**Background**

Servers, switches and power supplies of 1U height are cooled by rows of small fans that push air through dense heat sinks. The maker of such equipment needs a 40 mm axial fan for a 12 V supply, with four leads: supply, ground, speed control and speed signal. The fans run day and night, and a technician swaps a failed one with a screwdriver.

**Goals**

- Move at least 9 l/s in free air and build up at least 400 Pa at zero flow, both at 12 V.
- Run for five years without a stop in air of 40 °C, with the axis in any attitude.
- Start by itself from any rest position, always in the same direction.
- Survive a blocked rotor, and start again once it is free.
- Follow a 25 kHz PWM signal, run at full speed if that lead is open, and return two pulses a turn from an open-drain output.

**Constraints**

- Volume: 500,000 a year.
- The fan fits a bay of 40 x 40 x 28 mm. Four M3 screws on a 32 mm square hold it, by either face, against a wall with a round opening of 38 mm.
- Mass: at most 50 g with leads.
- Supply: 10.8 to 13.2 V, at most 1.2 A in starting or running.
- Air: 0 to 60 °C, dry and indoors.
- No resonance of the rotor on its support within the speed range.
- With the fan at rest, a central push of 20 N on the hub must harm neither bearings nor winding.
- A tug of 10 N on the leads must not reach their connections inside the fan.
- Any plastics are of flame class UL 94 V-0.

---

**What the air asks of the rotor**

The wall opening of 38 mm sets the duct, and the duct sets the blades. With a tip radius of 18.5 mm and a pressure coefficient of about 0.6, 400 Pa needs a tip speed of √(400 / (0.6 x 0.6)) = 33 m/s, or 17,200 rpm. I choose 18,000 rpm, which gives 35 m/s. At that speed balance, stiffness and bearings matter as much as blade shape.

**Layout in 28 mm of depth**

1. **One rotor, not two turning against each other.** Two rotors would recover more swirl, but each needs a motor. Floor, board and coil ends take 9.8 mm below the core; coil ends, hub and inlet clearance take 9.1 mm above it. That makes 18.9 mm before any core, and two motors would have 14 mm each.

2. **The magnet turns outside the stator.** With the stator outside, its 4.8 mm of ring, tooth and shoe would push the air gap in from a radius of about 8 mm to about 5 mm. Torque goes roughly with the square of that radius, so some 60% would be lost.

3. **A hub of 22 mm.** It leaves about 730 mm² of duct, so 9 l/s passes at 12 m/s. A 26 mm hub would hold a larger motor but leave 580 mm²; the speed rises to 15.5 m/s and its dynamic pressure from 91 to 145 Pa.

**Blades and vanes**

4. **Five twisted blades.** Measured along the arc they stand at about 45 degrees at the hub and 31 degrees at the tip, because the tip moves faster through the same axial flow. Each spans 69 of its 72 degrees, so a plain two-part mould opens between them. Overlapping blades would load the air more gently but need a slide each.

5. **Tip gap of 0.4 to 0.5 mm** along the duct below the flared mouth. The duct widens by 0.5 degrees a side toward the inlet for the mould.

6. **Seven guide vanes and one lead strut** carry the motor, and the vanes straighten the swirl. Five blades and eight evenly spaced arms never line up at two places at once.

**Holding a fast rotor steady**

7. **Two ball bearings, 2 x 5 x 2.5 mm, with centres 12.6 mm apart.** A plain bearing is simpler but depends on keeping its oil for five years in any attitude. A spring gives the ball bearings a steady load: it is 4.5 mm long free and 3.1 mm fitted, and at 1.45 N/mm presses with 2 N.

8. **A brass bearing tube, moulded into the frame.** Brass is about ten times as stiff as the frame's plastic, and both seats can be bored true. The seats are 0.02 mm over the bearings, which are glued; a press fit would take up the balls' play.

9. **A ribbed motor base.** Everything stands on a 1.8 mm floor, so seven ribs run from the tube's boss to the outer wall.

10. **A stop for the push on the hub.** After 0.3 mm the hub's boss lands on the tube's top. The contact ring, 5.5 to 6.0 mm across, has 4.5 mm², so 20 N makes 4.4 MPa. The bearings feel only the spring, at about 2.5 N.

**A motor that always starts the same way**

11. **Four teeth and four poles, with a tapered air gap.** An even gap could let the rotor park where the coils give no torque. Each shoe's gap therefore widens from 0.3 to 0.9 mm, which parks the rotor an estimated 7 degrees past that point. A three-phase motor needs no such trick, but it needs more switches and connections on a board only 19.6 mm across.

12. **Four coils in series, 28 turns each of 0.25 mm wire.** At an estimated 31 µWb a tooth, the back voltage is 112 x 8 x 31 µWb x 300 turns/s = 8.3 V. The rest of the 12 V drives the current. The tooth, 2.4 x 9.1 mm, carries 1.4 T.

13. **A current limit of 1 A in the bridge.** A blocked rotor then heats the winding with 1² x 1.6 Ω = 1.6 W until the controller switches off and tries again later.

**Frame and leads**

14. **Glass-filled PBT, V-0.** The frame has about 12 cm³; in aluminium it would add some 14 g and bring the fan to about 61 g. Side recesses leave 6 mm columns round the screws, where solid corners would be nearly 5 mm thick beside the holes and cool slowly.

15. **Leads held by shape.** They run in a channel under two tabs, then through a hooked slot, 0.85 mm wide in the outlet flange, that pinches their 1 mm insulation.

**Making it at 500,000 a year**

- Frame: injection moulded round the tube, with four slides for the recesses.
- Impeller: PBT, moulded round yoke and shaft; one core holds both true.
- Bearing tube: turned and knurled from brass bar.
- Core: 26 sheets of 0.35 mm electrical steel, punched and locked together in a progressive die.
- Insulators: moulded nylon, the lower one round its two pins.
- Yoke: drawn from 0.8 mm steel sheet, pierced and zinc plated.
- Shaft: stainless wire, knurled, grooved, hardened and ground.
- Spring coiled; shim and label die-cut; board etched, placed and reflowed.
- Bought: bearings, magnet ring, clip, pins, wire, leads and electronic parts.

**Assembly**

1. Mould the frame round the bearing tube.
2. Fit both insulators to the core, wind the coils, and solder on board and leads.
3. Glue the stator on the tube. A key in the frame turns it to the leads' window; lay the leads in their channel and slot.
4. Glue in one bearing from each end.
5. Glue the magnet into the moulded rotor, magnetise it, and balance with putty in the face's pockets and inside the yoke's rim.
6. Put on the spring, insert the rotor, and fit shim and clip from behind.
7. Test, then close the base with the label.

**Check against the brief**

- Bay, screws and opening: screws and outlet met, with 3.5 mm holes on 32 mm and an outlet of 37.6 mm. The frame fills the bay's 40 x 40 x 28 mm without play, so its tolerances must lie below these sizes, or the buyer must say what room the bay has.
- Mass: met, about 47 g: frame and impeller 24 g, leads 2 g, all else 21 g.
- 9 l/s and 400 Pa: to be tested. I expect about 11 l/s and 440 Pa (the 470 Pa in the fan's name needs a pressure coefficient of 0.64), but blades that don't overlap may give less pressure.
- Supply: to be tested on first boards from 10.8 to 13.2 V, with the bridge's narrow track necks at full current. The bridge's limit should keep it to 1.0 A.
- Starting: to be tested. The parking angle may vary from 6 to 11 degrees with the way the ring is magnetised.
- Blocked rotor, PWM (also with its lead open) and pulses: to be tested with the programmed controller. The board has no programming pads, so a change of program means new chips.
- Resonance: to be tested. I estimate the first critical speed at 28,500 rpm hot, against at most 22,900 rpm.
- Five years: to be tested. Grease is likely to set the limit.
- Air of 60 °C: to be tested. I expect the board under 90 °C, and its parts are rated for 105 °C or more.
- Push of 20 N: met. The boss bears 4.4 MPa, where the plastic stands over 50 MPa even at 90 °C, and the hub's ribs stay about 0.5 mm clear of the winding.
- Tug of 10 N: to be tested.
- V-0: to be tested. Frame, impeller and insulators are of V-0 grades, but the insulators' 0.5 mm skirts, the magnet's plastic binder, the label's polyester film and the leads' insulation have yet to be confirmed.

Two trade-offs remain. A 38 mm opening on the inlet side covers part of the flared mouth; what that costs in flow and pressure is open, and must be measured with the fan held by that face. The hub has no room for an electrolytic capacitor, so a small ceramic one and a clamp diode take the winding's energy at each reversal.

design.py (build123d, millimetres) builds the pieces and their assembly, and ends with product, the parts list, where each made piece names the folder of its shop programs. Its other words: bodies: what moves as one, the first standing still; joins: how the copies of a body hold; joints: a tree, each at 0 in the pose drawn; springs: their two ends; cables: drawn only; order: each copy with the way it comes from, and how far; show: about six seconds of the product at work; part_of: the larger machine; in_place: wound, tied or threaded where it sits; yearly: how many are made in a year; spec: the ratings, loads, sizes and flows of such a product; tools: tool points with their payload.

FILE: design.py
"""Four-wire server fan, 40 x 40 x 28 mm, 12 V. Pieces are drawn with z along the fan's axis: outlet at 0, inlet at DEPTH."""
from math import cos, pi, radians, sin, tan

from build123d import *


DRAFT, HUB_DRAFT = tan(radians(0.5)), tan(radians(0.7))  # for the moulds

# Frame: standard 40 mm fan face, four M3 clearance holes
SIDE, DEPTH, CORNER_R, EDGE_R = 40, 28, 4, 0.2
HOLE_PITCH, HOLE_D, HOLE_CHAMFER = 32, 3.5, 0.15
FLANGE, SHELL_R, COLUMN_W, RECESS_R = 4, 22, 6, 0.6
DUCT_R, FLARE_R, FLARE_DEPTH, FLARE_LAND = 18.8, 20.8, 2.5, 0.5
SLOT_FLARE_R, HOLE_LAND_R = 20.2, 2.6  # the flare stops short of the hooked slot, and of a land round each hole
MARK_AT, MARK_D, MARK_DEPTH = (11.7, 18.4), 1.8, 0.1  # ejector marks
FRAME_GATE_AT, FRAME_GATE_D, FRAME_DIMPLE_D, FRAME_DIMPLE_DEPTH = (11.6, 17.7), 1.2, 2.8, 0.5  # the gates break off in dimples; their pips are drawn at their highest
ARROW_Y, ARROW_L, ARROW_W, ARROW_DEPTH = 5.5, 5, 1, 0.2  # flow and rotation
SLOT_W, SLOT_Y, SLOT_MOUTH, SLOT_KNEE, SLOT_END, SLOT_BEND = 1, -18.6, 9.4, 11.2, 14.2, 2.5  # hooked slot for the leads
GRIP_W = 0.85  # in the outlet flange the slot pinches their insulation
VANES, VANE_H, VANE_LEAN, VANE_T, VANE_TAIL, VANE_BOW = 8, 6.5, 4, 1.3, 0.9, 0.6  # one place is the lead strut's
STRUT_ANGLE, STRUT_W, STRUT_H = -57, 6.2, 4.2
CHANNEL_W, CHANNEL_H, WINDOW_R, WINDOW_SPAN = 4.2, 2, 7.1, 46  # the leads' way from the board
KEEPERS, KEEPER_W, KEEPER_REACH, KEEPER_T = ((13, 1), (17, -1)), 2, 3, 0.8  # tabs over the channel: radius and side
BASE_R, BASE_H, BASE_WALL, FLOOR_Z, BOSS_R = 11.1, 6.8, 1, 2, 4.9  # motor base
BASE_RIB_R, BASE_RIB_T, BASE_RIB_TOP = 5.6, 1.2, 4.2  # ribs from boss to wall, one for each vane, keep the motor from rocking at top speed
KEY_R, KEY_W, KEY_TOP = 4.3, 1.2, 6.8  # a rib beside the tube turns board and stator to the window
CLIP_ROOM_R, CLIP_ROOM_H = 5.5, 2.7
LABEL_D, LABEL_T, LABEL_SEAT = 19, 0.1, 0.2

# Bearing stack: MR52ZZ bearings, DIN 6799 1.5 clip
SHAFT_D, BEARING_D, BEARING_W = 2, 5, 2.5
INNER_RING_D, OUTER_RING_D, SHIELD_STEP = 2.9, 4.3, 0.2
TUBE_D, TUBE_BORE, TUBE_Z, TUBE_TOP, TUBE_CHAMFER = 6.6, 4.4, 2.3, 20.2, 0.15
SEAT_D, SEAT_H, MOUTH_D = BEARING_D + 0.02, 2.8, 5.2  # slip fit with retaining compound: a press fit would take the balls' play
END_FLOAT = 0.3  # a push on the hub lands its boss on the tube
COLLAR_D, COLLAR_Z, COLLAR_H = 7.6, 3.3, 1.1  # knurled
REAR_BEARING_Z, FRONT_BEARING_Z = TUBE_Z, 14.9
SHAFT_Z, SHAFT_L, SHAFT_CHAMFER = 0.8, 25, 0.25  # its end in the hub has a diamond knurl, which is drawn plain
JOURNAL_D = SHAFT_D - 0.01  # the inner rings slide under the preload
GROOVE_D, GROOVE_W, CLIP_D, CLIP_T = 1.5, 0.5, 4, 0.4
SHIM_BORE, SHIM_D, SHIM_T = 2.1, 3.4, 0.3  # keeps the clip off the standing outer ring
SPRING_D, SPRING_WIRE, SPRING_COILS, SPRING_FREE = 2.7, 0.3, 4, 4.5  # centred by the shaft; 2 N of preload

# Stator
BOARD_Z, BOARD_T, BOARD_D, BOARD_BORE, BOARD_PLAY = 5, 0.8, 19.6, 7.2, 0.2
TEETH, SHEETS, SHEET_T, CORE_Z = 4, 26, 0.35, 9.8
RING_R, TOOTH_W, SHOE_R, SHOE_SPAN, CORE_R, PUNCH_R = 4.5, 2.4, 7, 80, 8.1, 0.2
GAP_TAPER = 0.6  # along each shoe; it parks the rotor 7 degrees past its dead point
SHOE_SKEW = 0.3  # the insulators follow the shoes' slanted backs, so the core fits them one way up only
LOCK_R, LOCK_D, LOCK_H, LOCK_GRIP = 6.5, 0.8, 0.15, 0.02  # half-sheared pegs lock each sheet into the next
CORE_BORE = TUBE_D + 0.04  # room for glue
PLATE_T, LINER, SKIRT_PLAY, CHEEK_H, CHEEK_T, CHEEK_SPAN, BOBBIN_BORE = 0.6, 0.5, 0.05, 2, 0.7, 76, 7
COIL_SPAN, WIRE_D, TURNS = 84, 0.25, 28
PIN_D, PIN_L, PIN_Z, PIN_R, PIN_HOLE, POST_D = 0.6, 5, 4.2, 7.25, 0.8, 1.5
PIN_ANGLES = (180, 90)  # on neighbouring teeth, so the board goes on one way only
LEAD_D, PAD_R, PAD_PITCH, PAD_HOLE = 1, 7.8, 1.4, 0.7  # 26 AWG leads

# Rotor
RIM_Z, YOKE_TOP, YOKE_D, YOKE_T, YOKE_BEND = 7.8, 22, 20.4, 0.8, 1.6
YOKE_HOLE_R, YOKE_FLATS = 8.6, 12  # the hub is moulded round the yoke's lip, whose flats drive it
MAGNET_D, MAGNET_BORE, MAGNET_H = 18.75, 16.8, 10.5
PUTTY_LEDGE = 1  # the second balancing plane, inside the yoke's rim
HUB_R, HUB_KNEE, FACE_R, FACE_Z, FACE_EDGE = 11, 20, 9.9, 27.4, 0.5
FACE_T, HUB_BORE_R, SHOULDER_R, SHOULDER_H, SHAFT_BOSS_D = 2, 7.8, 8.6, 1.2, 6
RIBS, RIB_T, RIB_Z = 6, 1, 22.4
POCKETS, POCKET_R, POCKET_L, POCKET_W, POCKET_DEPTH, POCKET_ANGLE = 12, 8.3, 2.8, 1.6, 0.8, -2  # for balancing putty
GATES, GATE_R, GATE_ANGLE, DIMPLE_D, DIMPLE_DEPTH, GATE_D = 3, 5, 54, 2, 0.25, 0.8
BLADES, TIP_R, ROOT_R = 5, 18.5, 11.25
BLADE_SPAN = 69
BLADE_CAMBER = 0.3  # the tail is steeper than the mean by that share
BLADE_T = (0.9, 1.6, 1.8, 1.6, 1.2)  # thickness along the axis, from nose to tail
BLADE_ROWS = [  # radius and angle of the leading edge
    (9.3, 2, 24.3, 11.2), (11, 0, 24.6, 11.4), (13.5, -1.3, 25, 11.6), (16, 0.5, 25.5, 12), (18.5, 5.5, 26, 12.4), (23, 15, 27, 13.2)]

CORE_H = SHEETS * SHEET_T
CORE_TOP = CORE_Z + CORE_H
SHIM_Z = REAR_BEARING_Z - SHIM_T
CLIP_Z = SHIM_Z - CLIP_T
UNDER_YOKE = YOKE_TOP - YOKE_T
MAGNET_Z = RIM_Z + PUTTY_LEDGE
SHOULDER_Z = MAGNET_Z + MAGNET_H
SHAFT_BOSS_Z = TUBE_TOP + END_FLOAT
LINED = LINER + SKIRT_PLAY
BOBBIN_H = PLATE_T + CHEEK_H
SPRING_Z = FRONT_BEARING_Z + BEARING_W
SPRING_L = SHAFT_BOSS_Z - SPRING_Z
LOOP_X, LOOP_Y, LOOP_A, LOOP_B = 40, 8, 14, 17
LANES = (-1.5, -0.5, 0.5, 1.5)  # the four leads, side by side
FRONT, REAR = [0, -1, 0], [0, 1, 0]
UP = (Align.CENTER, Align.CENTER, Align.MIN)
DOWN = (Align.CENTER, Align.CENTER, Align.MAX)


def polar(r, angle, across=0):
    a = radians(angle)
    return r * cos(a) - across * sin(a), r * sin(a) + across * cos(a)


def turned(*outline):
    """The solid that an outline of (radius, z) sweeps round the axis."""
    with BuildPart() as solid:
        with BuildSketch(Plane.XZ.rotated((0, 0, 180))):
            Polygon(*outline, align=None)
        revolve(axis=Axis.Z)
    return solid.part


def ring(bore, outside, z, height):
    return turned((bore / 2, z), (outside / 2, z), (outside / 2, z + height), (bore / 2, z + height))


def sector(inner, outer, span, rises=(0, 0)):
    """Part of a ring about +x; its inner and its outer edge may each rise by so much over a shoe's span."""
    with BuildSketch() as sketch:
        with BuildLine():
            inside, outside = (ThreePointArc(*[polar(r + rise * angle / SHOE_SPAN, angle) for angle in (-span / 2, 0, span / 2)])
                               for r, rise in zip((inner, outer), rises))
            Line(inside @ 0, outside @ 0)
            Line(inside @ 1, outside @ 1)
        make_face()
    return sketch.sketch


def key_outline(play=0):
    """The stator's key, along +x, or the room for it."""
    with BuildSketch() as sketch:
        SlotCenterPoint((TUBE_D / 2, 0), (KEY_R - KEY_W / 2, 0), KEY_W + 2 * play)
    return sketch.sketch


def keeper_places():
    """Where each keeper's middle lies."""
    return [Rot(0, 0, STRUT_ANGLE) * Pos(r, side * (CHANNEL_W - KEEPER_REACH) / 2) for r, side in KEEPERS]


def vane_places():
    return [Rot(0, 0, STRUT_ANGLE + k * 360 / VANES) for k in range(1, VANES)]


def vane():
    """A guide vane: it meets the rotor's swirl at its top and turns it along the axis."""
    with BuildPart() as solid:
        with BuildSketch(Plane.YZ):
            with BuildLine():
                back, front = (ThreePointArc((tail + VANE_LEAN, 0), (top + VANE_LEAN / 2 + VANE_BOW, VANE_H / 2), (top, VANE_H))
                               for top, tail in ((0, 0), (VANE_T, VANE_TAIL)))
                Line(back @ 0, front @ 0)
                Line(back @ 1, front @ 1)
            make_face()
        extrude(amount=SIDE / 2)
        add(ring(2 * BASE_R - BASE_WALL, 2 * DUCT_R + BASE_WALL, 0, BASE_H), mode=Mode.INTERSECT)
    return solid.part


def make_frame():
    with BuildPart() as frame:
        with BuildSketch():
            RectangleRounded(SIDE, SIDE, CORNER_R)
        extrude(amount=DEPTH)
        fillet(frame.edges().filter_by(Plane.XY), EDGE_R)

        # Recesses between the flanges, beside each corner column
        with BuildSketch(Plane.XY.offset(FLANGE)) as recesses:
            Rectangle(SIDE + 2, SIDE + 2)
            Circle(SHELL_R, mode=Mode.SUBTRACT)
            for diagonal in (45, -45):
                Rectangle(2 * SIDE, COLUMN_W, rotation=diagonal, mode=Mode.SUBTRACT)
            fillet([v for v in recesses.vertices() if max(abs(v.X), abs(v.Y)) < SIDE / 2], RECESS_R)
            with Locations((SLOT_KNEE, SLOT_Y)):  # the leads pass under one column
                Rectangle(SIDE / 2, FLANGE, align=(Align.MIN, Align.MAX))
        extrude(amount=DEPTH - 2 * FLANGE, mode=Mode.SUBTRACT)

        # Duct, and its flared mouth, which the four sides flatten
        add(turned((0, 0), (DUCT_R, 0), (DUCT_R + DEPTH * DRAFT, DEPTH), (0, DEPTH)), mode=Mode.SUBTRACT)
        with BuildPart(Plane.XY.offset(DEPTH), mode=Mode.SUBTRACT):
            Cone(DUCT_R, FLARE_R, FLARE_DEPTH, align=DOWN)
            Box(SIDE, SIDE, FLARE_DEPTH, align=(Align.MIN, Align.MAX, Align.MAX), mode=Mode.SUBTRACT)
            Cone(DUCT_R, SLOT_FLARE_R, FLARE_DEPTH, align=DOWN)
            with GridLocations(HOLE_PITCH, HOLE_PITCH, 2, 2):
                Cone(HOLE_LAND_R + 0.5, HOLE_LAND_R, FLARE_DEPTH, align=DOWN, mode=Mode.SUBTRACT)
            with BuildSketch(Plane.XY.offset(DEPTH)):
                Rectangle(SIDE - 2 * FLARE_LAND, SIDE - 2 * FLARE_LAND)
            extrude(amount=-FLARE_DEPTH, taper=12, mode=Mode.INTERSECT)

        # Mounting holes, cored from both faces
        waist, mouth = HOLE_D / 2, HOLE_D / 2 + DEPTH / 2 * DRAFT
        hole = turned((0, 0), (mouth + HOLE_CHAMFER, 0), (mouth, HOLE_CHAMFER), (waist, DEPTH / 2),
                      (mouth, DEPTH - HOLE_CHAMFER), (mouth + HOLE_CHAMFER, DEPTH), (0, DEPTH))
        with GridLocations(HOLE_PITCH, HOLE_PITCH, 2, 2):
            add(hole, mode=Mode.SUBTRACT)

        # Ejector marks beside the holes, but for the slot's corner
        with BuildSketch(Plane.XY.offset(DEPTH)):
            with Locations([(sx * x, sy * y) for x, y in (MARK_AT, MARK_AT[::-1]) for sx, sy in ((1, 1), (-1, 1), (-1, -1))]):
                Circle(MARK_D / 2)
        extrude(amount=-MARK_DEPTH, mode=Mode.SUBTRACT)

        # A dimple round each gate's pip, and arrows on the right side
        with BuildSketch():
            with Locations([Rot(0, 0, 90 * k) * Pos(FRAME_GATE_AT) for k in range(4)]):
                Circle(FRAME_DIMPLE_D / 2)
                Circle(FRAME_GATE_D / 2, mode=Mode.SUBTRACT)
        extrude(amount=FRAME_DIMPLE_DEPTH, mode=Mode.SUBTRACT)
        with BuildSketch(Plane.YZ.offset(SIDE / 2)):
            with Locations(Pos(ARROW_Y, DEPTH / 2), Pos(-ARROW_Y, DEPTH / 2) * Rot(0, 0, -90)):
                Rectangle(ARROW_L / 2, ARROW_W, align=(Align.MAX, Align.CENTER))
                Polygon((0, -1.5 * ARROW_W), (ARROW_L / 2, 0), (0, 1.5 * ARROW_W), align=None)
        extrude(amount=-ARROW_DEPTH, mode=Mode.SUBTRACT)

        # Motor base round the bearing tube, with its ribs and the stator's key; guide vanes and lead strut
        inside, lean = BASE_R - BASE_WALL, BASE_H * DRAFT
        add(turned((LABEL_D / 2 + 0.2, 0), (BASE_R, 0), (BASE_R - lean, BASE_H), (inside + lean, BASE_H), (inside, FLOOR_Z),
                   (WINDOW_R - 0.1, FLOOR_Z), (CLIP_ROOM_R + 0.9, CLIP_ROOM_H + 0.8), (BOSS_R, BOARD_Z), (TUBE_D / 2, BOARD_Z),
                   (TUBE_D / 2, CLIP_ROOM_H), (CLIP_ROOM_R, CLIP_ROOM_H), (CLIP_ROOM_R + 0.1, LABEL_SEAT), (LABEL_D / 2 + 0.2, LABEL_SEAT)))
        with BuildSketch(Plane.XY.offset(FLOOR_Z)):
            with Locations([place * Pos(BASE_RIB_R, 0) for place in vane_places()]):
                Rectangle(BASE_R - BASE_WALL / 2 - BASE_RIB_R, BASE_RIB_T, align=(Align.MIN, Align.CENTER))
        extrude(amount=BASE_RIB_TOP - FLOOR_Z, taper=1)
        add(ring(TUBE_BORE, COLLAR_D, COLLAR_Z, COLLAR_H), mode=Mode.SUBTRACT)
        with BuildSketch(Plane.XY.offset(BOARD_Z)):
            add(key_outline(), rotation=STRUT_ANGLE)
            Circle(TUBE_D / 2, mode=Mode.SUBTRACT)
        extrude(amount=KEY_TOP - BOARD_Z)
        add([place * vane() for place in vane_places()])
        with BuildSketch(Plane.YZ.rotated((0, 0, STRUT_ANGLE)).offset(inside + 0.1)):
            Polygon((STRUT_W / 2, 0), (STRUT_W / 2 - 0.1, CHANNEL_H + 0.4), (0.5, STRUT_H), (-0.5, STRUT_H),
                    (0.1 - STRUT_W / 2, CHANNEL_H + 0.4), (-STRUT_W / 2, 0), align=None)
        extrude(amount=DUCT_R + 0.2 - inside)

        # The leads' way: window in the floor, channel in the strut, hooked slot in both flanges
        with BuildSketch():
            with Locations(Rot(0, 0, STRUT_ANGLE) * Pos(PAD_R, 0)):
                Rectangle(SIDE / 2, CHANNEL_W, align=(Align.MIN, Align.CENTER))
            Rectangle(SIDE, -2 * SLOT_Y, mode=Mode.INTERSECT)
        extrude(amount=CHANNEL_H, mode=Mode.SUBTRACT)
        with BuildSketch():
            add(sector(WINDOW_R, inside, WINDOW_SPAN), rotation=STRUT_ANGLE)
        extrude(amount=FLOOR_Z, mode=Mode.SUBTRACT)
        for width, z in ((GRIP_W, 0), (SLOT_W, FLANGE)):
            with BuildSketch(Plane.XY.offset(z)):
                with BuildLine():
                    FilletPolyline((SLOT_MOUTH, SLOT_Y - SLOT_KNEE + SLOT_MOUTH), (SLOT_KNEE, SLOT_Y), (SLOT_END, SLOT_Y), radius=SLOT_BEND)
                    offset(amount=width / 2)
                make_face()
            extrude(amount=DEPTH, mode=Mode.SUBTRACT)

        # Two keepers reach over the channel from opposite sides; the mould forms their backs through windows in the strut
        with Locations(keeper_places()):
            Box(KEEPER_W, KEEPER_REACH, STRUT_H, align=UP, mode=Mode.SUBTRACT)
            Box(KEEPER_W, KEEPER_REACH, KEEPER_T, align=UP)
    return frame.part


def blade_section(r, angle, lead, trail):
    """The upright plane from a blade's leading edge to its trailing edge at one radius; in it, points of the underside at even angles."""
    nose, tail, half = Vector(polar(r, angle)), Vector(polar(r, angle - BLADE_SPAN)), radians(BLADE_SPAN / 2)
    shares = [k / (len(BLADE_T) - 1) for k in range(len(BLADE_T))]
    points = [Vector(r * (sin(half) + cos(half) * tan((2 * f - 1) * half)), lead - (lead - trail) * f * (1 - BLADE_CAMBER + BLADE_CAMBER * f)) for f in shares]
    return Plane(nose, x_dir=tail - nose, z_dir=(tail - nose).cross(Vector(0, 0, 1))), points


def blade():
    """Cambered sections with a round nose and a thin tail, lofted from inside the hub and trimmed to the tip circle."""
    with BuildPart() as solid:
        for row in BLADE_ROWS:
            plane, under = blade_section(*row)
            over = [point + (0, t) for point, t in zip(under, BLADE_T)]
            over[0] += (BLADE_T[0], -BLADE_T[0] / 3)
            with BuildSketch(plane):
                with BuildLine():
                    Spline(under)
                    Line(under[-1], over[-1])
                    Spline(over[::-1])
                    RadiusArc(under[0], over[0], BLADE_T[0])
                make_face()
        loft()
        add(ring(0, 2 * TIP_R, 0, DEPTH), mode=Mode.INTERSECT)
    return solid.part


def under_blade(ahead, behind, lift):
    """All that lies under a blade's middle surface, from ahead of its nose, lift above that edge, to behind its tail."""
    with BuildPart() as solid:
        for row in BLADE_ROWS:
            plane, under = blade_section(*row)
            middle = [point + (0, t / 2) for point, t in zip(under, BLADE_T)]
            nose, tail = under[0] + (BLADE_T[0] / 2, lift), middle[-1] - (0.2, 0)
            with BuildSketch(plane):
                with BuildLine():
                    Spline(nose, *middle[1:-1], tail)
                    Polyline(nose, (-ahead, nose.Y), (-ahead - HUB_DRAFT * nose.Y, 0), (under[-1].X + behind, 0), (under[-1].X + behind, tail.Y), tail)
                make_face()
        loft()
    return solid.part


def root_cone(r):
    return turned((0, RIM_Z), (r, RIM_Z), (r + (FACE_Z - RIM_Z) * HUB_DRAFT, FACE_Z), (0, FACE_Z))


def hub_and_blades():
    """The impeller without the room that yoke and shaft take in it."""
    ceiling, neck = FACE_Z - FACE_T, SHOULDER_Z + SHOULDER_H
    with BuildPart() as impeller:
        add(turned((0, RIM_Z), (HUB_R + (HUB_KNEE - RIM_Z) * HUB_DRAFT, RIM_Z), (HUB_R, HUB_KNEE), (FACE_R, FACE_Z), (0, FACE_Z)))
        fillet(impeller.edges().sort_by(Axis.Z)[-1], FACE_EDGE)

        # Under each blade the hub is filled out, so that the mould's lower half leaves it
        root = under_blade(0.15, 1.2, 0.25) & ring(0, 2 * TIP_R, RIM_Z, DEPTH)
        with PolarLocations(0, BLADES):
            add(root)
        add(root_cone(ROOT_R), mode=Mode.INTERSECT)
        with PolarLocations(0, BLADES):
            add(blade())

        # Room for the motor, with a shoulder for the magnet and a boss for the shaft
        lean = (ceiling - neck) * HUB_DRAFT
        add(turned((0, RIM_Z), (YOKE_D / 2 - YOKE_T / 2, RIM_Z), (YOKE_D / 2 - YOKE_T / 2, SHOULDER_Z), (SHOULDER_R, SHOULDER_Z), (HUB_BORE_R, neck),
                   (HUB_BORE_R - lean, ceiling), (SHAFT_BOSS_D / 2 + lean, ceiling), (SHAFT_BOSS_D / 2, SHAFT_BOSS_Z), (0, SHAFT_BOSS_Z)), mode=Mode.SUBTRACT)
        with BuildSketch(Plane.XY.offset(ceiling)):
            with PolarLocations((SHAFT_BOSS_D / 2 + HUB_BORE_R) / 2, RIBS, GATE_ANGLE):
                Rectangle(HUB_BORE_R - SHAFT_BOSS_D / 2 + RIB_T / 2, RIB_T)
        extrude(amount=RIB_Z - ceiling, taper=1)

        # Balancing pockets, and a dimple round each gate's pip
        with BuildSketch(Plane.XY.offset(FACE_Z)):
            with PolarLocations(POCKET_R, POCKETS, POCKET_ANGLE):
                RectangleRounded(POCKET_W, POCKET_L, 0.2)
        extrude(amount=-POCKET_DEPTH, taper=2, mode=Mode.SUBTRACT)
        with PolarLocations(GATE_R, GATES, GATE_ANGLE):
            add(ring(GATE_D, DIMPLE_D, FACE_Z - DIMPLE_DEPTH, DIMPLE_DEPTH), mode=Mode.SUBTRACT)
    return impeller.part


def make_impeller():
    """It is moulded round the yoke and the shaft, which one core holds true to each other."""
    with BuildPart() as impeller:
        add(hub_and_blades())
        add([make_yoke(), make_shaft()], mode=Mode.SUBTRACT)
    return impeller.part


def cup(d, top, corner, rim=RIM_Z):
    with BuildPart() as solid:
        with Locations((0, 0, rim)):
            Cylinder(d / 2, top - rim, align=UP)
        fillet(solid.edges().sort_by(Axis.Z)[-1], corner)
    return solid.part


def make_yoke():
    with BuildPart() as yoke:
        add(cup(YOKE_D, YOKE_TOP, YOKE_BEND + YOKE_T))
        add(cup(YOKE_D - 2 * YOKE_T, UNDER_YOKE, YOKE_BEND), mode=Mode.SUBTRACT)
        with BuildSketch():
            RegularPolygon(YOKE_HOLE_R, YOKE_FLATS)
        extrude(amount=DEPTH, mode=Mode.SUBTRACT)
    return yoke.part


def make_shim():
    return ring(SHIM_BORE, SHIM_D, 0, SHIM_T)


def make_shaft():
    with BuildPart() as shaft:
        with Locations((0, 0, SHAFT_Z)):
            Cylinder(JOURNAL_D / 2, SHAFT_L, align=UP)
        chamfer(shaft.edges().filter_by(GeomType.CIRCLE), SHAFT_CHAMFER)
        add(ring(GROOVE_D, SHAFT_D, CLIP_Z, GROOVE_W), mode=Mode.SUBTRACT)
    return shaft.part


def make_bearing_tube():
    with BuildPart() as tube:
        add(ring(TUBE_BORE, TUBE_D, TUBE_Z, TUBE_TOP - TUBE_Z))
        add(ring(TUBE_D, COLLAR_D, COLLAR_Z, COLLAR_H))
        add(ring(0, SEAT_D, REAR_BEARING_Z, BEARING_W), mode=Mode.SUBTRACT)
        add(turned((0, FRONT_BEARING_Z), (SEAT_D / 2, FRONT_BEARING_Z), (SEAT_D / 2, FRONT_BEARING_Z + SEAT_H),
                   (MOUTH_D / 2, FRONT_BEARING_Z + SEAT_H + MOUTH_D - SEAT_D), (MOUTH_D / 2, TUBE_TOP), (0, TUBE_TOP)), mode=Mode.SUBTRACT)
        ends = tube.edges().filter_by(GeomType.CIRCLE).group_by(Axis.Z)
        chamfer(ends[0] + ends[-1], TUBE_CHAMFER)
    return tube.part

def star(hub_r, tooth_w, shoe):
    """A hub with four teeth, each ending in a shoe."""
    with BuildSketch() as sketch:
        Circle(hub_r)
        with PolarLocations(0, TEETH):
            Rectangle(shoe.bounding_box().max.X - 0.5, tooth_w, align=(Align.MIN, Align.CENTER))
            add(shoe)
    return sketch.sketch


def make_lamination():
    with BuildPart() as sheet:
        with BuildSketch() as outline:
            add(star(RING_R, TOOTH_W, sector(SHOE_R, CORE_R - GAP_TAPER / 2, SHOE_SPAN, (SHOE_SKEW, GAP_TAPER))))
            fillet(outline.vertices(), PUNCH_R)
            Circle(CORE_BORE / 2, mode=Mode.SUBTRACT)
        extrude(amount=SHEET_T)
        with PolarLocations(LOCK_R, TEETH):
            add(ring(0, LOCK_D + LOCK_GRIP, SHEET_T, LOCK_H))
            add(ring(0, LOCK_D, 0, LOCK_H), mode=Mode.SUBTRACT)
    return sheet.part


def bobbin():
    """An insulator's plate lies on the core at z = 0; the skirts line half of the slots' length, and the cheeks hold the coils."""
    skews, slot_w = (SHOE_SKEW, SHOE_SKEW), TOOTH_W + 2 * SKIRT_PLAY
    cheek = sector(SHOE_R - LINED, SHOE_R - LINED + CHEEK_T, CHEEK_SPAN, skews)
    with BuildPart() as solid:
        with BuildSketch() as plate:
            add(star(RING_R + LINED, TOOTH_W + 2 * LINED, cheek))
            Circle(BOBBIN_BORE / 2, mode=Mode.SUBTRACT)
        extrude(amount=PLATE_T)
        with BuildSketch() as skirts:
            add(plate.sketch)
            add(star(RING_R + SKIRT_PLAY, slot_w, sector(SHOE_R - SKIRT_PLAY, CORE_R, SHOE_SPAN, skews)), mode=Mode.SUBTRACT)
            fillet(skirts.vertices().filter_by(lambda v: abs(min(abs(v.X), abs(v.Y)) - slot_w / 2) < 0.01), PUNCH_R)
        extrude(amount=SKIRT_PLAY - CORE_H / 2)
        with BuildSketch(Plane.XY.offset(PLATE_T)):
            Circle(RING_R + LINED)
            Circle(RING_R + LINED - CHEEK_T, mode=Mode.SUBTRACT)
            with PolarLocations(0, TEETH):
                add(cheek)
        extrude(amount=CHEEK_H)
    return solid.part


def make_upper_insulator():
    """It has pits for the top sheet's pegs."""
    with BuildPart() as insulator:
        add(bobbin())
        with PolarLocations(LOCK_R, TEETH):
            add(ring(0, LOCK_D + 4 * SKIRT_PLAY, 0, LOCK_H + SKIRT_PLAY), mode=Mode.SUBTRACT)
    return insulator.part


def make_lower_insulator():
    """It is fitted upside down; its keyed foot stands on the board, and two cheeks carry the pins."""
    foot = CORE_Z - BOARD_Z - BOARD_T
    with BuildPart() as insulator:
        add(bobbin().mirror(Plane.XZ))
        add(ring(BOBBIN_BORE, 2 * (RING_R + LINED - CHEEK_T), PLATE_T, foot - PLATE_T))
        with BuildSketch(Plane.XY.offset(CORE_Z - KEY_TOP - 0.2)):
            add(key_outline(SKIRT_PLAY), rotation=-STRUT_ANGLE)
        extrude(amount=foot, mode=Mode.SUBTRACT)
        with Locations([polar(PIN_R, -angle) for angle in PIN_ANGLES]):
            Cylinder(POST_D / 2, BOBBIN_H, align=UP)
            add(make_pin().moved(Pos(0, 0, CORE_Z - PIN_Z - PIN_L)), mode=Mode.SUBTRACT)
    return insulator.part


def make_coil():
    with BuildPart() as coil:
        width, height = TOOTH_W + 2 * LINED, CORE_H + 2 * PLATE_T
        with BuildSketch(Plane.YZ):
            RectangleRounded(width + 2 * CHEEK_H, height + 2 * CHEEK_H, CHEEK_H)
            Rectangle(width, height, mode=Mode.SUBTRACT)
        extrude(amount=SHOE_R)
        extrude(sector(RING_R + LINED + 0.02, SHOE_R - LINED - 0.02, COIL_SPAN, (0, SHOE_SKEW)), amount=height, both=True, mode=Mode.INTERSECT)
    return coil.part


def make_board():
    with BuildPart() as board:
        with BuildSketch():
            Circle(BOARD_D / 2)
            Circle(BOARD_BORE / 2, mode=Mode.SUBTRACT)
            add(key_outline(BOARD_PLAY), rotation=STRUT_ANGLE, mode=Mode.SUBTRACT)
            with Locations([polar(PIN_R, angle) for angle in PIN_ANGLES]):
                Circle(PIN_HOLE / 2, mode=Mode.SUBTRACT)
            with Locations([polar(PAD_R, STRUT_ANGLE, lane * PAD_PITCH) for lane in LANES]):
                Circle(PAD_HOLE / 2, mode=Mode.SUBTRACT)
        extrude(amount=BOARD_T)
    return board.part


def make_label():
    with BuildPart() as label:
        Cylinder(LABEL_D / 2, LABEL_T, align=UP)
    return label.part


def make_spring():
    return ring(SPRING_D - 2 * SPRING_WIRE, SPRING_D, 0, SPRING_L)


def make_magnet():
    return ring(MAGNET_BORE, MAGNET_D, 0, MAGNET_H)


def make_pin():
    return ring(0, PIN_D, 0, PIN_L)


def make_inner_ring():
    return ring(SHAFT_D, INNER_RING_D, 0, BEARING_W)


def make_outer_ring():
    with BuildPart() as outer:
        add(ring(OUTER_RING_D, BEARING_D, 0, BEARING_W))
        add(ring(INNER_RING_D + 0.1, OUTER_RING_D, SHIELD_STEP, BEARING_W - 2 * SHIELD_STEP))
    return outer.part


def make_clip():
    with BuildPart() as clip:
        with BuildSketch():
            Circle(CLIP_D / 2)
            Circle(GROOVE_D / 2, mode=Mode.SUBTRACT)
            Polygon((0, -0.64), (0.6, -0.64), (CLIP_D / 2, -1), (CLIP_D / 2, 1), (0.6, 0.64), (0, 0.64), align=None, mode=Mode.SUBTRACT)
        extrude(amount=CLIP_T)
    return clip.part


def at(z=0, angle=0):
    """A place on the axis of the fan, which stands on its side with the inlet toward -y."""
    return Location((0, DEPTH / 2, SIDE / 2), (90, 0, 0)) * Location((0, 0, z), angle)


def spot(x, y, z):
    return [round(v, 2) for v in (x, DEPTH / 2 - z, SIDE / 2 + y)]


def cable(d, finish, points):
    return {"d": d, "finish": finish, "through": [["frame", [round(v, 2) for v in p], [round(v, 2) for v in to]] for p, to in points]}


def lead(lane, colour, quarters, tip, heading):
    """From its pad through the window, under the strut's keepers, through the hooked slot, under the corner column and round the loop; then its stripped end."""
    out, pad, run = (cos(radians(STRUT_ANGLE)), 0, sin(radians(STRUT_ANGLE))), lane * PAD_PITCH, lane * LEAD_D
    slot_x, across = SLOT_END + (lane - LANES[-1]) * LEAD_D, DEPTH - 2 * FLANGE - run
    points = [(spot(*polar(PAD_R, STRUT_ANGLE, pad), BOARD_Z), REAR),
              (spot(*polar(PAD_R, STRUT_ANGLE, (pad + run) / 2), CHANNEL_H + 0.8), REAR),
              (spot(*polar(PAD_R + 1.4, STRUT_ANGLE, run), (KEEPER_T + CHANNEL_H) / 2), out),
              (spot(*polar(DUCT_R + 1.5, STRUT_ANGLE, run), (KEEPER_T + CHANNEL_H) / 2), out),
              (spot(slot_x, SLOT_Y, CHANNEL_H + LEAD_D), FRONT),
              (spot(slot_x, SLOT_Y, across - 3), FRONT),
              (spot(slot_x + 2.5, SLOT_Y - 0.7, across), (1, 0, 0)),
              (spot(SIDE / 2 + 3, SLOT_Y + run / 2, across), (1, -0.1, 0))]
    for k in range(quarters):
        a, twist = k * pi / 2, k * pi / 5
        wide, high = 1.3 * run * cos(twist), 1.3 * run * sin(twist)
        points.append(((LOOP_X + (LOOP_A - wide) * sin(a), LOOP_Y - (LOOP_B - wide) * cos(a), 2.2 + 0.3 * k - 1.4 * cos(a) + high), (cos(a), sin(a), 0)))
    bare = Vector(tip) + Vector(heading).normalized() * 3
    return [cable(LEAD_D, colour + " plastic", [*points, (tip, heading)]), cable(LEAD_D / 2, "tin", [(tip, heading), (bare, heading)])]


def link(*stations):
    """Winding wire from pin to coil or from coil to coil: (radius, angle, z) at each station."""
    points = [Vector(spot(*polar(r, angle), z)) for r, angle, z in stations]
    ways = [(points[min(k + 1, len(points) - 1)] - points[max(k - 1, 0)]).normalized() for k in range(len(points))]
    return cable(WIRE_D, "copper", zip(points, ways))


if __name__ == "__main__":
    lamination, coil, pin, inner_ring, outer_ring = make_lamination(), make_coil(), make_pin(), make_inner_ring(), make_outer_ring()
    assembly = Compound(children=[
        at() * make_frame(),  # Frame-1
        at() * make_bearing_tube(),  # Bearing tube-1
        *[at(CORE_Z + k * SHEET_T) * lamination for k in range(SHEETS)],  # Lamination
        at(CORE_Z) * Rot(180, 0, 0) * make_lower_insulator(),  # Lower insulator-1
        at(CORE_TOP) * make_upper_insulator(),  # Upper insulator-1
        *[at(CORE_Z + CORE_H / 2, k * 360 / TEETH) * coil for k in range(TEETH)],  # Coil
        *[at(PIN_Z, angle) * Pos(PIN_R, 0) * pin for angle in PIN_ANGLES],  # Terminal pin
        at(BOARD_Z) * make_board(),  # Board-1
        *[at(z) * outer_ring for z in (REAR_BEARING_Z, FRONT_BEARING_Z)],  # Bearing outer ring
        *[at(z) * inner_ring for z in (REAR_BEARING_Z, FRONT_BEARING_Z)],  # Bearing inner ring
        at() * make_impeller(),  # Impeller-1
        at() * make_yoke(),  # Yoke-1
        at() * make_shaft(),  # Shaft-1
        at(MAGNET_Z) * make_magnet(),  # Magnet ring-1
        at(SPRING_Z) * make_spring(),  # Preload spring-1
        at(SHIM_Z) * make_shim(),  # Shim-1
        at(CLIP_Z) * make_clip(),  # Clip-1
        at(LABEL_SEAT - LABEL_T) * make_label(),  # Label-1
    ])

STACK = [f"Lamination-{k + 1}" for k in range(SHEETS)]
COILS = [f"Coil-{k + 1}" for k in range(TEETH)]
BEARING = "ball bearing MR52ZZ 2 x 5 x 2.5"
COIL_R, WRAP_Z = (RING_R + SHOE_R) / 2, CORE_Z - BOBBIN_H - 0.5
COIL_LOW, COIL_HIGH = CORE_Z - BOBBIN_H, CORE_TOP + BOBBIN_H

product = {
    "name": "Server fan 40 x 28, 12 V 12 W 24 CFM 470 Pa, 18000 rpm",
    "yearly": 500000,
    "pieces": {
        "Frame": {"folder": "frame", "material": "PBT-GF30 V0", "finish": "#3a3b3e plastic"},
        "Impeller": {"folder": "impeller", "material": "PBT-GF30 V0", "finish": "#3a3b3e plastic"},
        "Bearing tube": {"folder": "bearing_tube", "material": "brass C360", "finish": "brass"},
        "Lamination": {"folder": "lamination", "material": "electrical steel M270-35A", "finish": "steel"},
        "Lower insulator": {"folder": "lower_insulator", "material": "PA6 V0", "finish": "white plastic"},
        "Upper insulator": {"folder": "upper_insulator", "material": "PA6 V0", "finish": "white plastic"},
        "Board": {"folder": "board", "material": "FR4", "finish": "green plastic"},
        "Yoke": {"folder": "yoke", "material": "steel DC01", "finish": "zinc steel"},
        "Shim": {"folder": "shim", "material": "stainless spring steel 301", "finish": "stainless steel"},
        "Shaft": {"folder": "shaft", "material": "stainless steel 420", "finish": "stainless steel"},
        "Preload spring": {"folder": "preload_spring", "material": "spring steel", "finish": "steel"},
        "Label": {"folder": "label", "material": "PET", "finish": "white plastic"},
        "Coil": {"bought": f"winding of enamelled copper wire {WIRE_D} mm, {TURNS} turns", "material": "copper", "finish": "copper", "grams": 0.42},
        "Terminal pin": {"bought": "tinned brass terminal pin 0.6 x 5", "material": "brass", "finish": "tin", "grams": 0.01},
        "Magnet ring": {"bought": f"injection-bonded NdFeB ring magnet {MAGNET_D} x {MAGNET_BORE} x {MAGNET_H}, 4 poles, Br 0.5 T", "material": "bonded NdFeB", "finish": "dark grey paint", "grams": 2.9},
        "Bearing outer ring": {"bought": BEARING, "material": "bearing steel 100Cr6", "finish": "steel", "grams": 0.15},
        "Bearing inner ring": {"bought": BEARING, "material": "bearing steel 100Cr6", "finish": "steel", "grams": 0.05},
        "Clip": {"bought": "DIN6799 1.5"},
    },
    "bodies": {"frame": ["Frame-1"],
               "rotor": ["Impeller-1", "Yoke-1", "Shaft-1", "Magnet ring-1", "Preload spring-1", "Shim-1", "Clip-1", "Bearing inner ring-1", "Bearing inner ring-2"]},
    "joins": [["Frame-1", "Bearing tube-1", "overmould"],
              *[[sheet, "Bearing tube-1", "glue"] for sheet in STACK],
              *[[sheet, above, "press"] for sheet, above in zip(STACK, STACK[1:])],
              *[[name, f"{end} insulator-1", "tie"] for name in COILS for end in ("Lower", "Upper")],
              *[[name, f"Terminal pin-{k}", how] for k in (1, 2) for name, how in (("Lower insulator-1", "overmould"), ("Board-1", "solder"))],
              *[[f"Bearing outer ring-{k}", "Bearing tube-1", "glue"] for k in (1, 2)],
              ["Label-1", "Frame-1", "glue"],
              ["Impeller-1", "Yoke-1", "overmould"], ["Impeller-1", "Shaft-1", "overmould"],
              ["Magnet ring-1", "Yoke-1", "glue"], ["Clip-1", "Shaft-1", "snap"]],
    # Beside its spin, the rotor gives END_FLOAT against the spring when the hub is pushed
    "joints": [{"name": "spin", "type": "hinge", "on": "frame", "moves": "rotor", "at": spot(0, 0, FRONT_BEARING_Z), "axis": FRONT}],
    "springs": [{"copy": "Preload spring-1", "from": ["rotor", spot(0, 0, SPRING_Z)], "to": ["rotor", spot(0, 0, SPRING_Z + SPRING_L)]}],
    "cables": [*lead(LANES[0], "#e6cf3c", 8, (51, 1, 7.5), (1, 0, 0.3)),  # tachometer
               *lead(LANES[1], "#3585d6", 8, (49, 3, 8), (1, 0, 0.3)),  # PWM
               *lead(LANES[2], "#2a2a2c", 9, (51.5, -6, 9.5), (1, 0.3, 0.8)),  # ground
               *lead(LANES[3], "#dc3c46", 8, (50, 6, 9.5), (1, 0, -0.7)),  # supply
               *[link((PIN_R, a, WRAP_Z), (COIL_R + 0.5, a + 5, WRAP_Z + 0.1), (COIL_R, a + 10, COIL_LOW)) for a in PIN_ANGLES],
               *[link((COIL_R, a - 35, z), (COIL_R, a, z), (COIL_R, a + 35, z)) for a, z in ((225, COIL_HIGH), (315, COIL_LOW), (45, COIL_HIGH))]],  # four coils in series, wound in alternate senses
    "order": [
        {"put": ["Bearing tube-1"]},
        {"put": ["Frame-1"], "from": REAR, "travel": 30},  # moulded round the tube
        {"group": "core", "steps": [{"put": STACK[:1]}, *[{"put": [sheet], "from": FRONT, "travel": 2} for sheet in STACK[1:]]]},  # stacked in the die
        {"group": "stator", "steps": [
            {"put": ["Terminal pin-1", "Terminal pin-2"]},
            {"put": ["Lower insulator-1"], "from": FRONT, "travel": 10},  # moulded round the pins
            {"put": ["@core"], "from": FRONT, "travel": 15},
            {"put": ["Upper insulator-1"], "from": FRONT, "travel": 10},
            {"put": COILS, "in_place": "wound"},
            {"put": ["Board-1"], "from": REAR, "travel": 10}]},
        {"put": ["@stator"], "from": FRONT, "travel": 30},  # with its leads soldered on, which go through the window and into the slot
        {"put": ["Bearing outer ring-1", "Bearing inner ring-1"], "from": REAR, "travel": 10},
        {"put": ["Bearing outer ring-2", "Bearing inner ring-2"], "from": FRONT, "travel": 20},
        {"group": "rotor", "steps": [
            {"put": ["Yoke-1", "Shaft-1"]},
            {"put": ["Impeller-1"], "from": FRONT, "travel": 25},  # moulded round both
            {"put": ["Magnet ring-1"], "from": REAR, "travel": 20},
            {"put": ["Preload spring-1"], "from": REAR, "travel": 22}]},
        {"put": ["@rotor"], "from": FRONT, "travel": 30},  # magnetised, and balanced with putty, which is no piece
        {"put": ["Shim-1"], "from": REAR, "travel": 10},
        {"put": ["Clip-1"], "path": [[-2.6, 0, 0], [0, 8, 0]]},
        {"put": ["Label-1"], "from": REAR, "travel": 10}],
    "show": [{"move": {"spin": 360}, "seconds": 2}, {"move": {"spin": 2520}, "seconds": 4, "steady": True}],
    "part_of": "1U server",
    "spec": {"size": [SIDE, DEPTH, SIDE], "grams": 42, "volts": 12, "watts": 12,
             "mates": [["Frame-1", "fan 40"]],
             "swap": {"pull": [0, 0, 1], "grip": "Frame-1", "tools": True},
             "air": {"in": FRONT, "watts": 100, "rise": 15}},
}
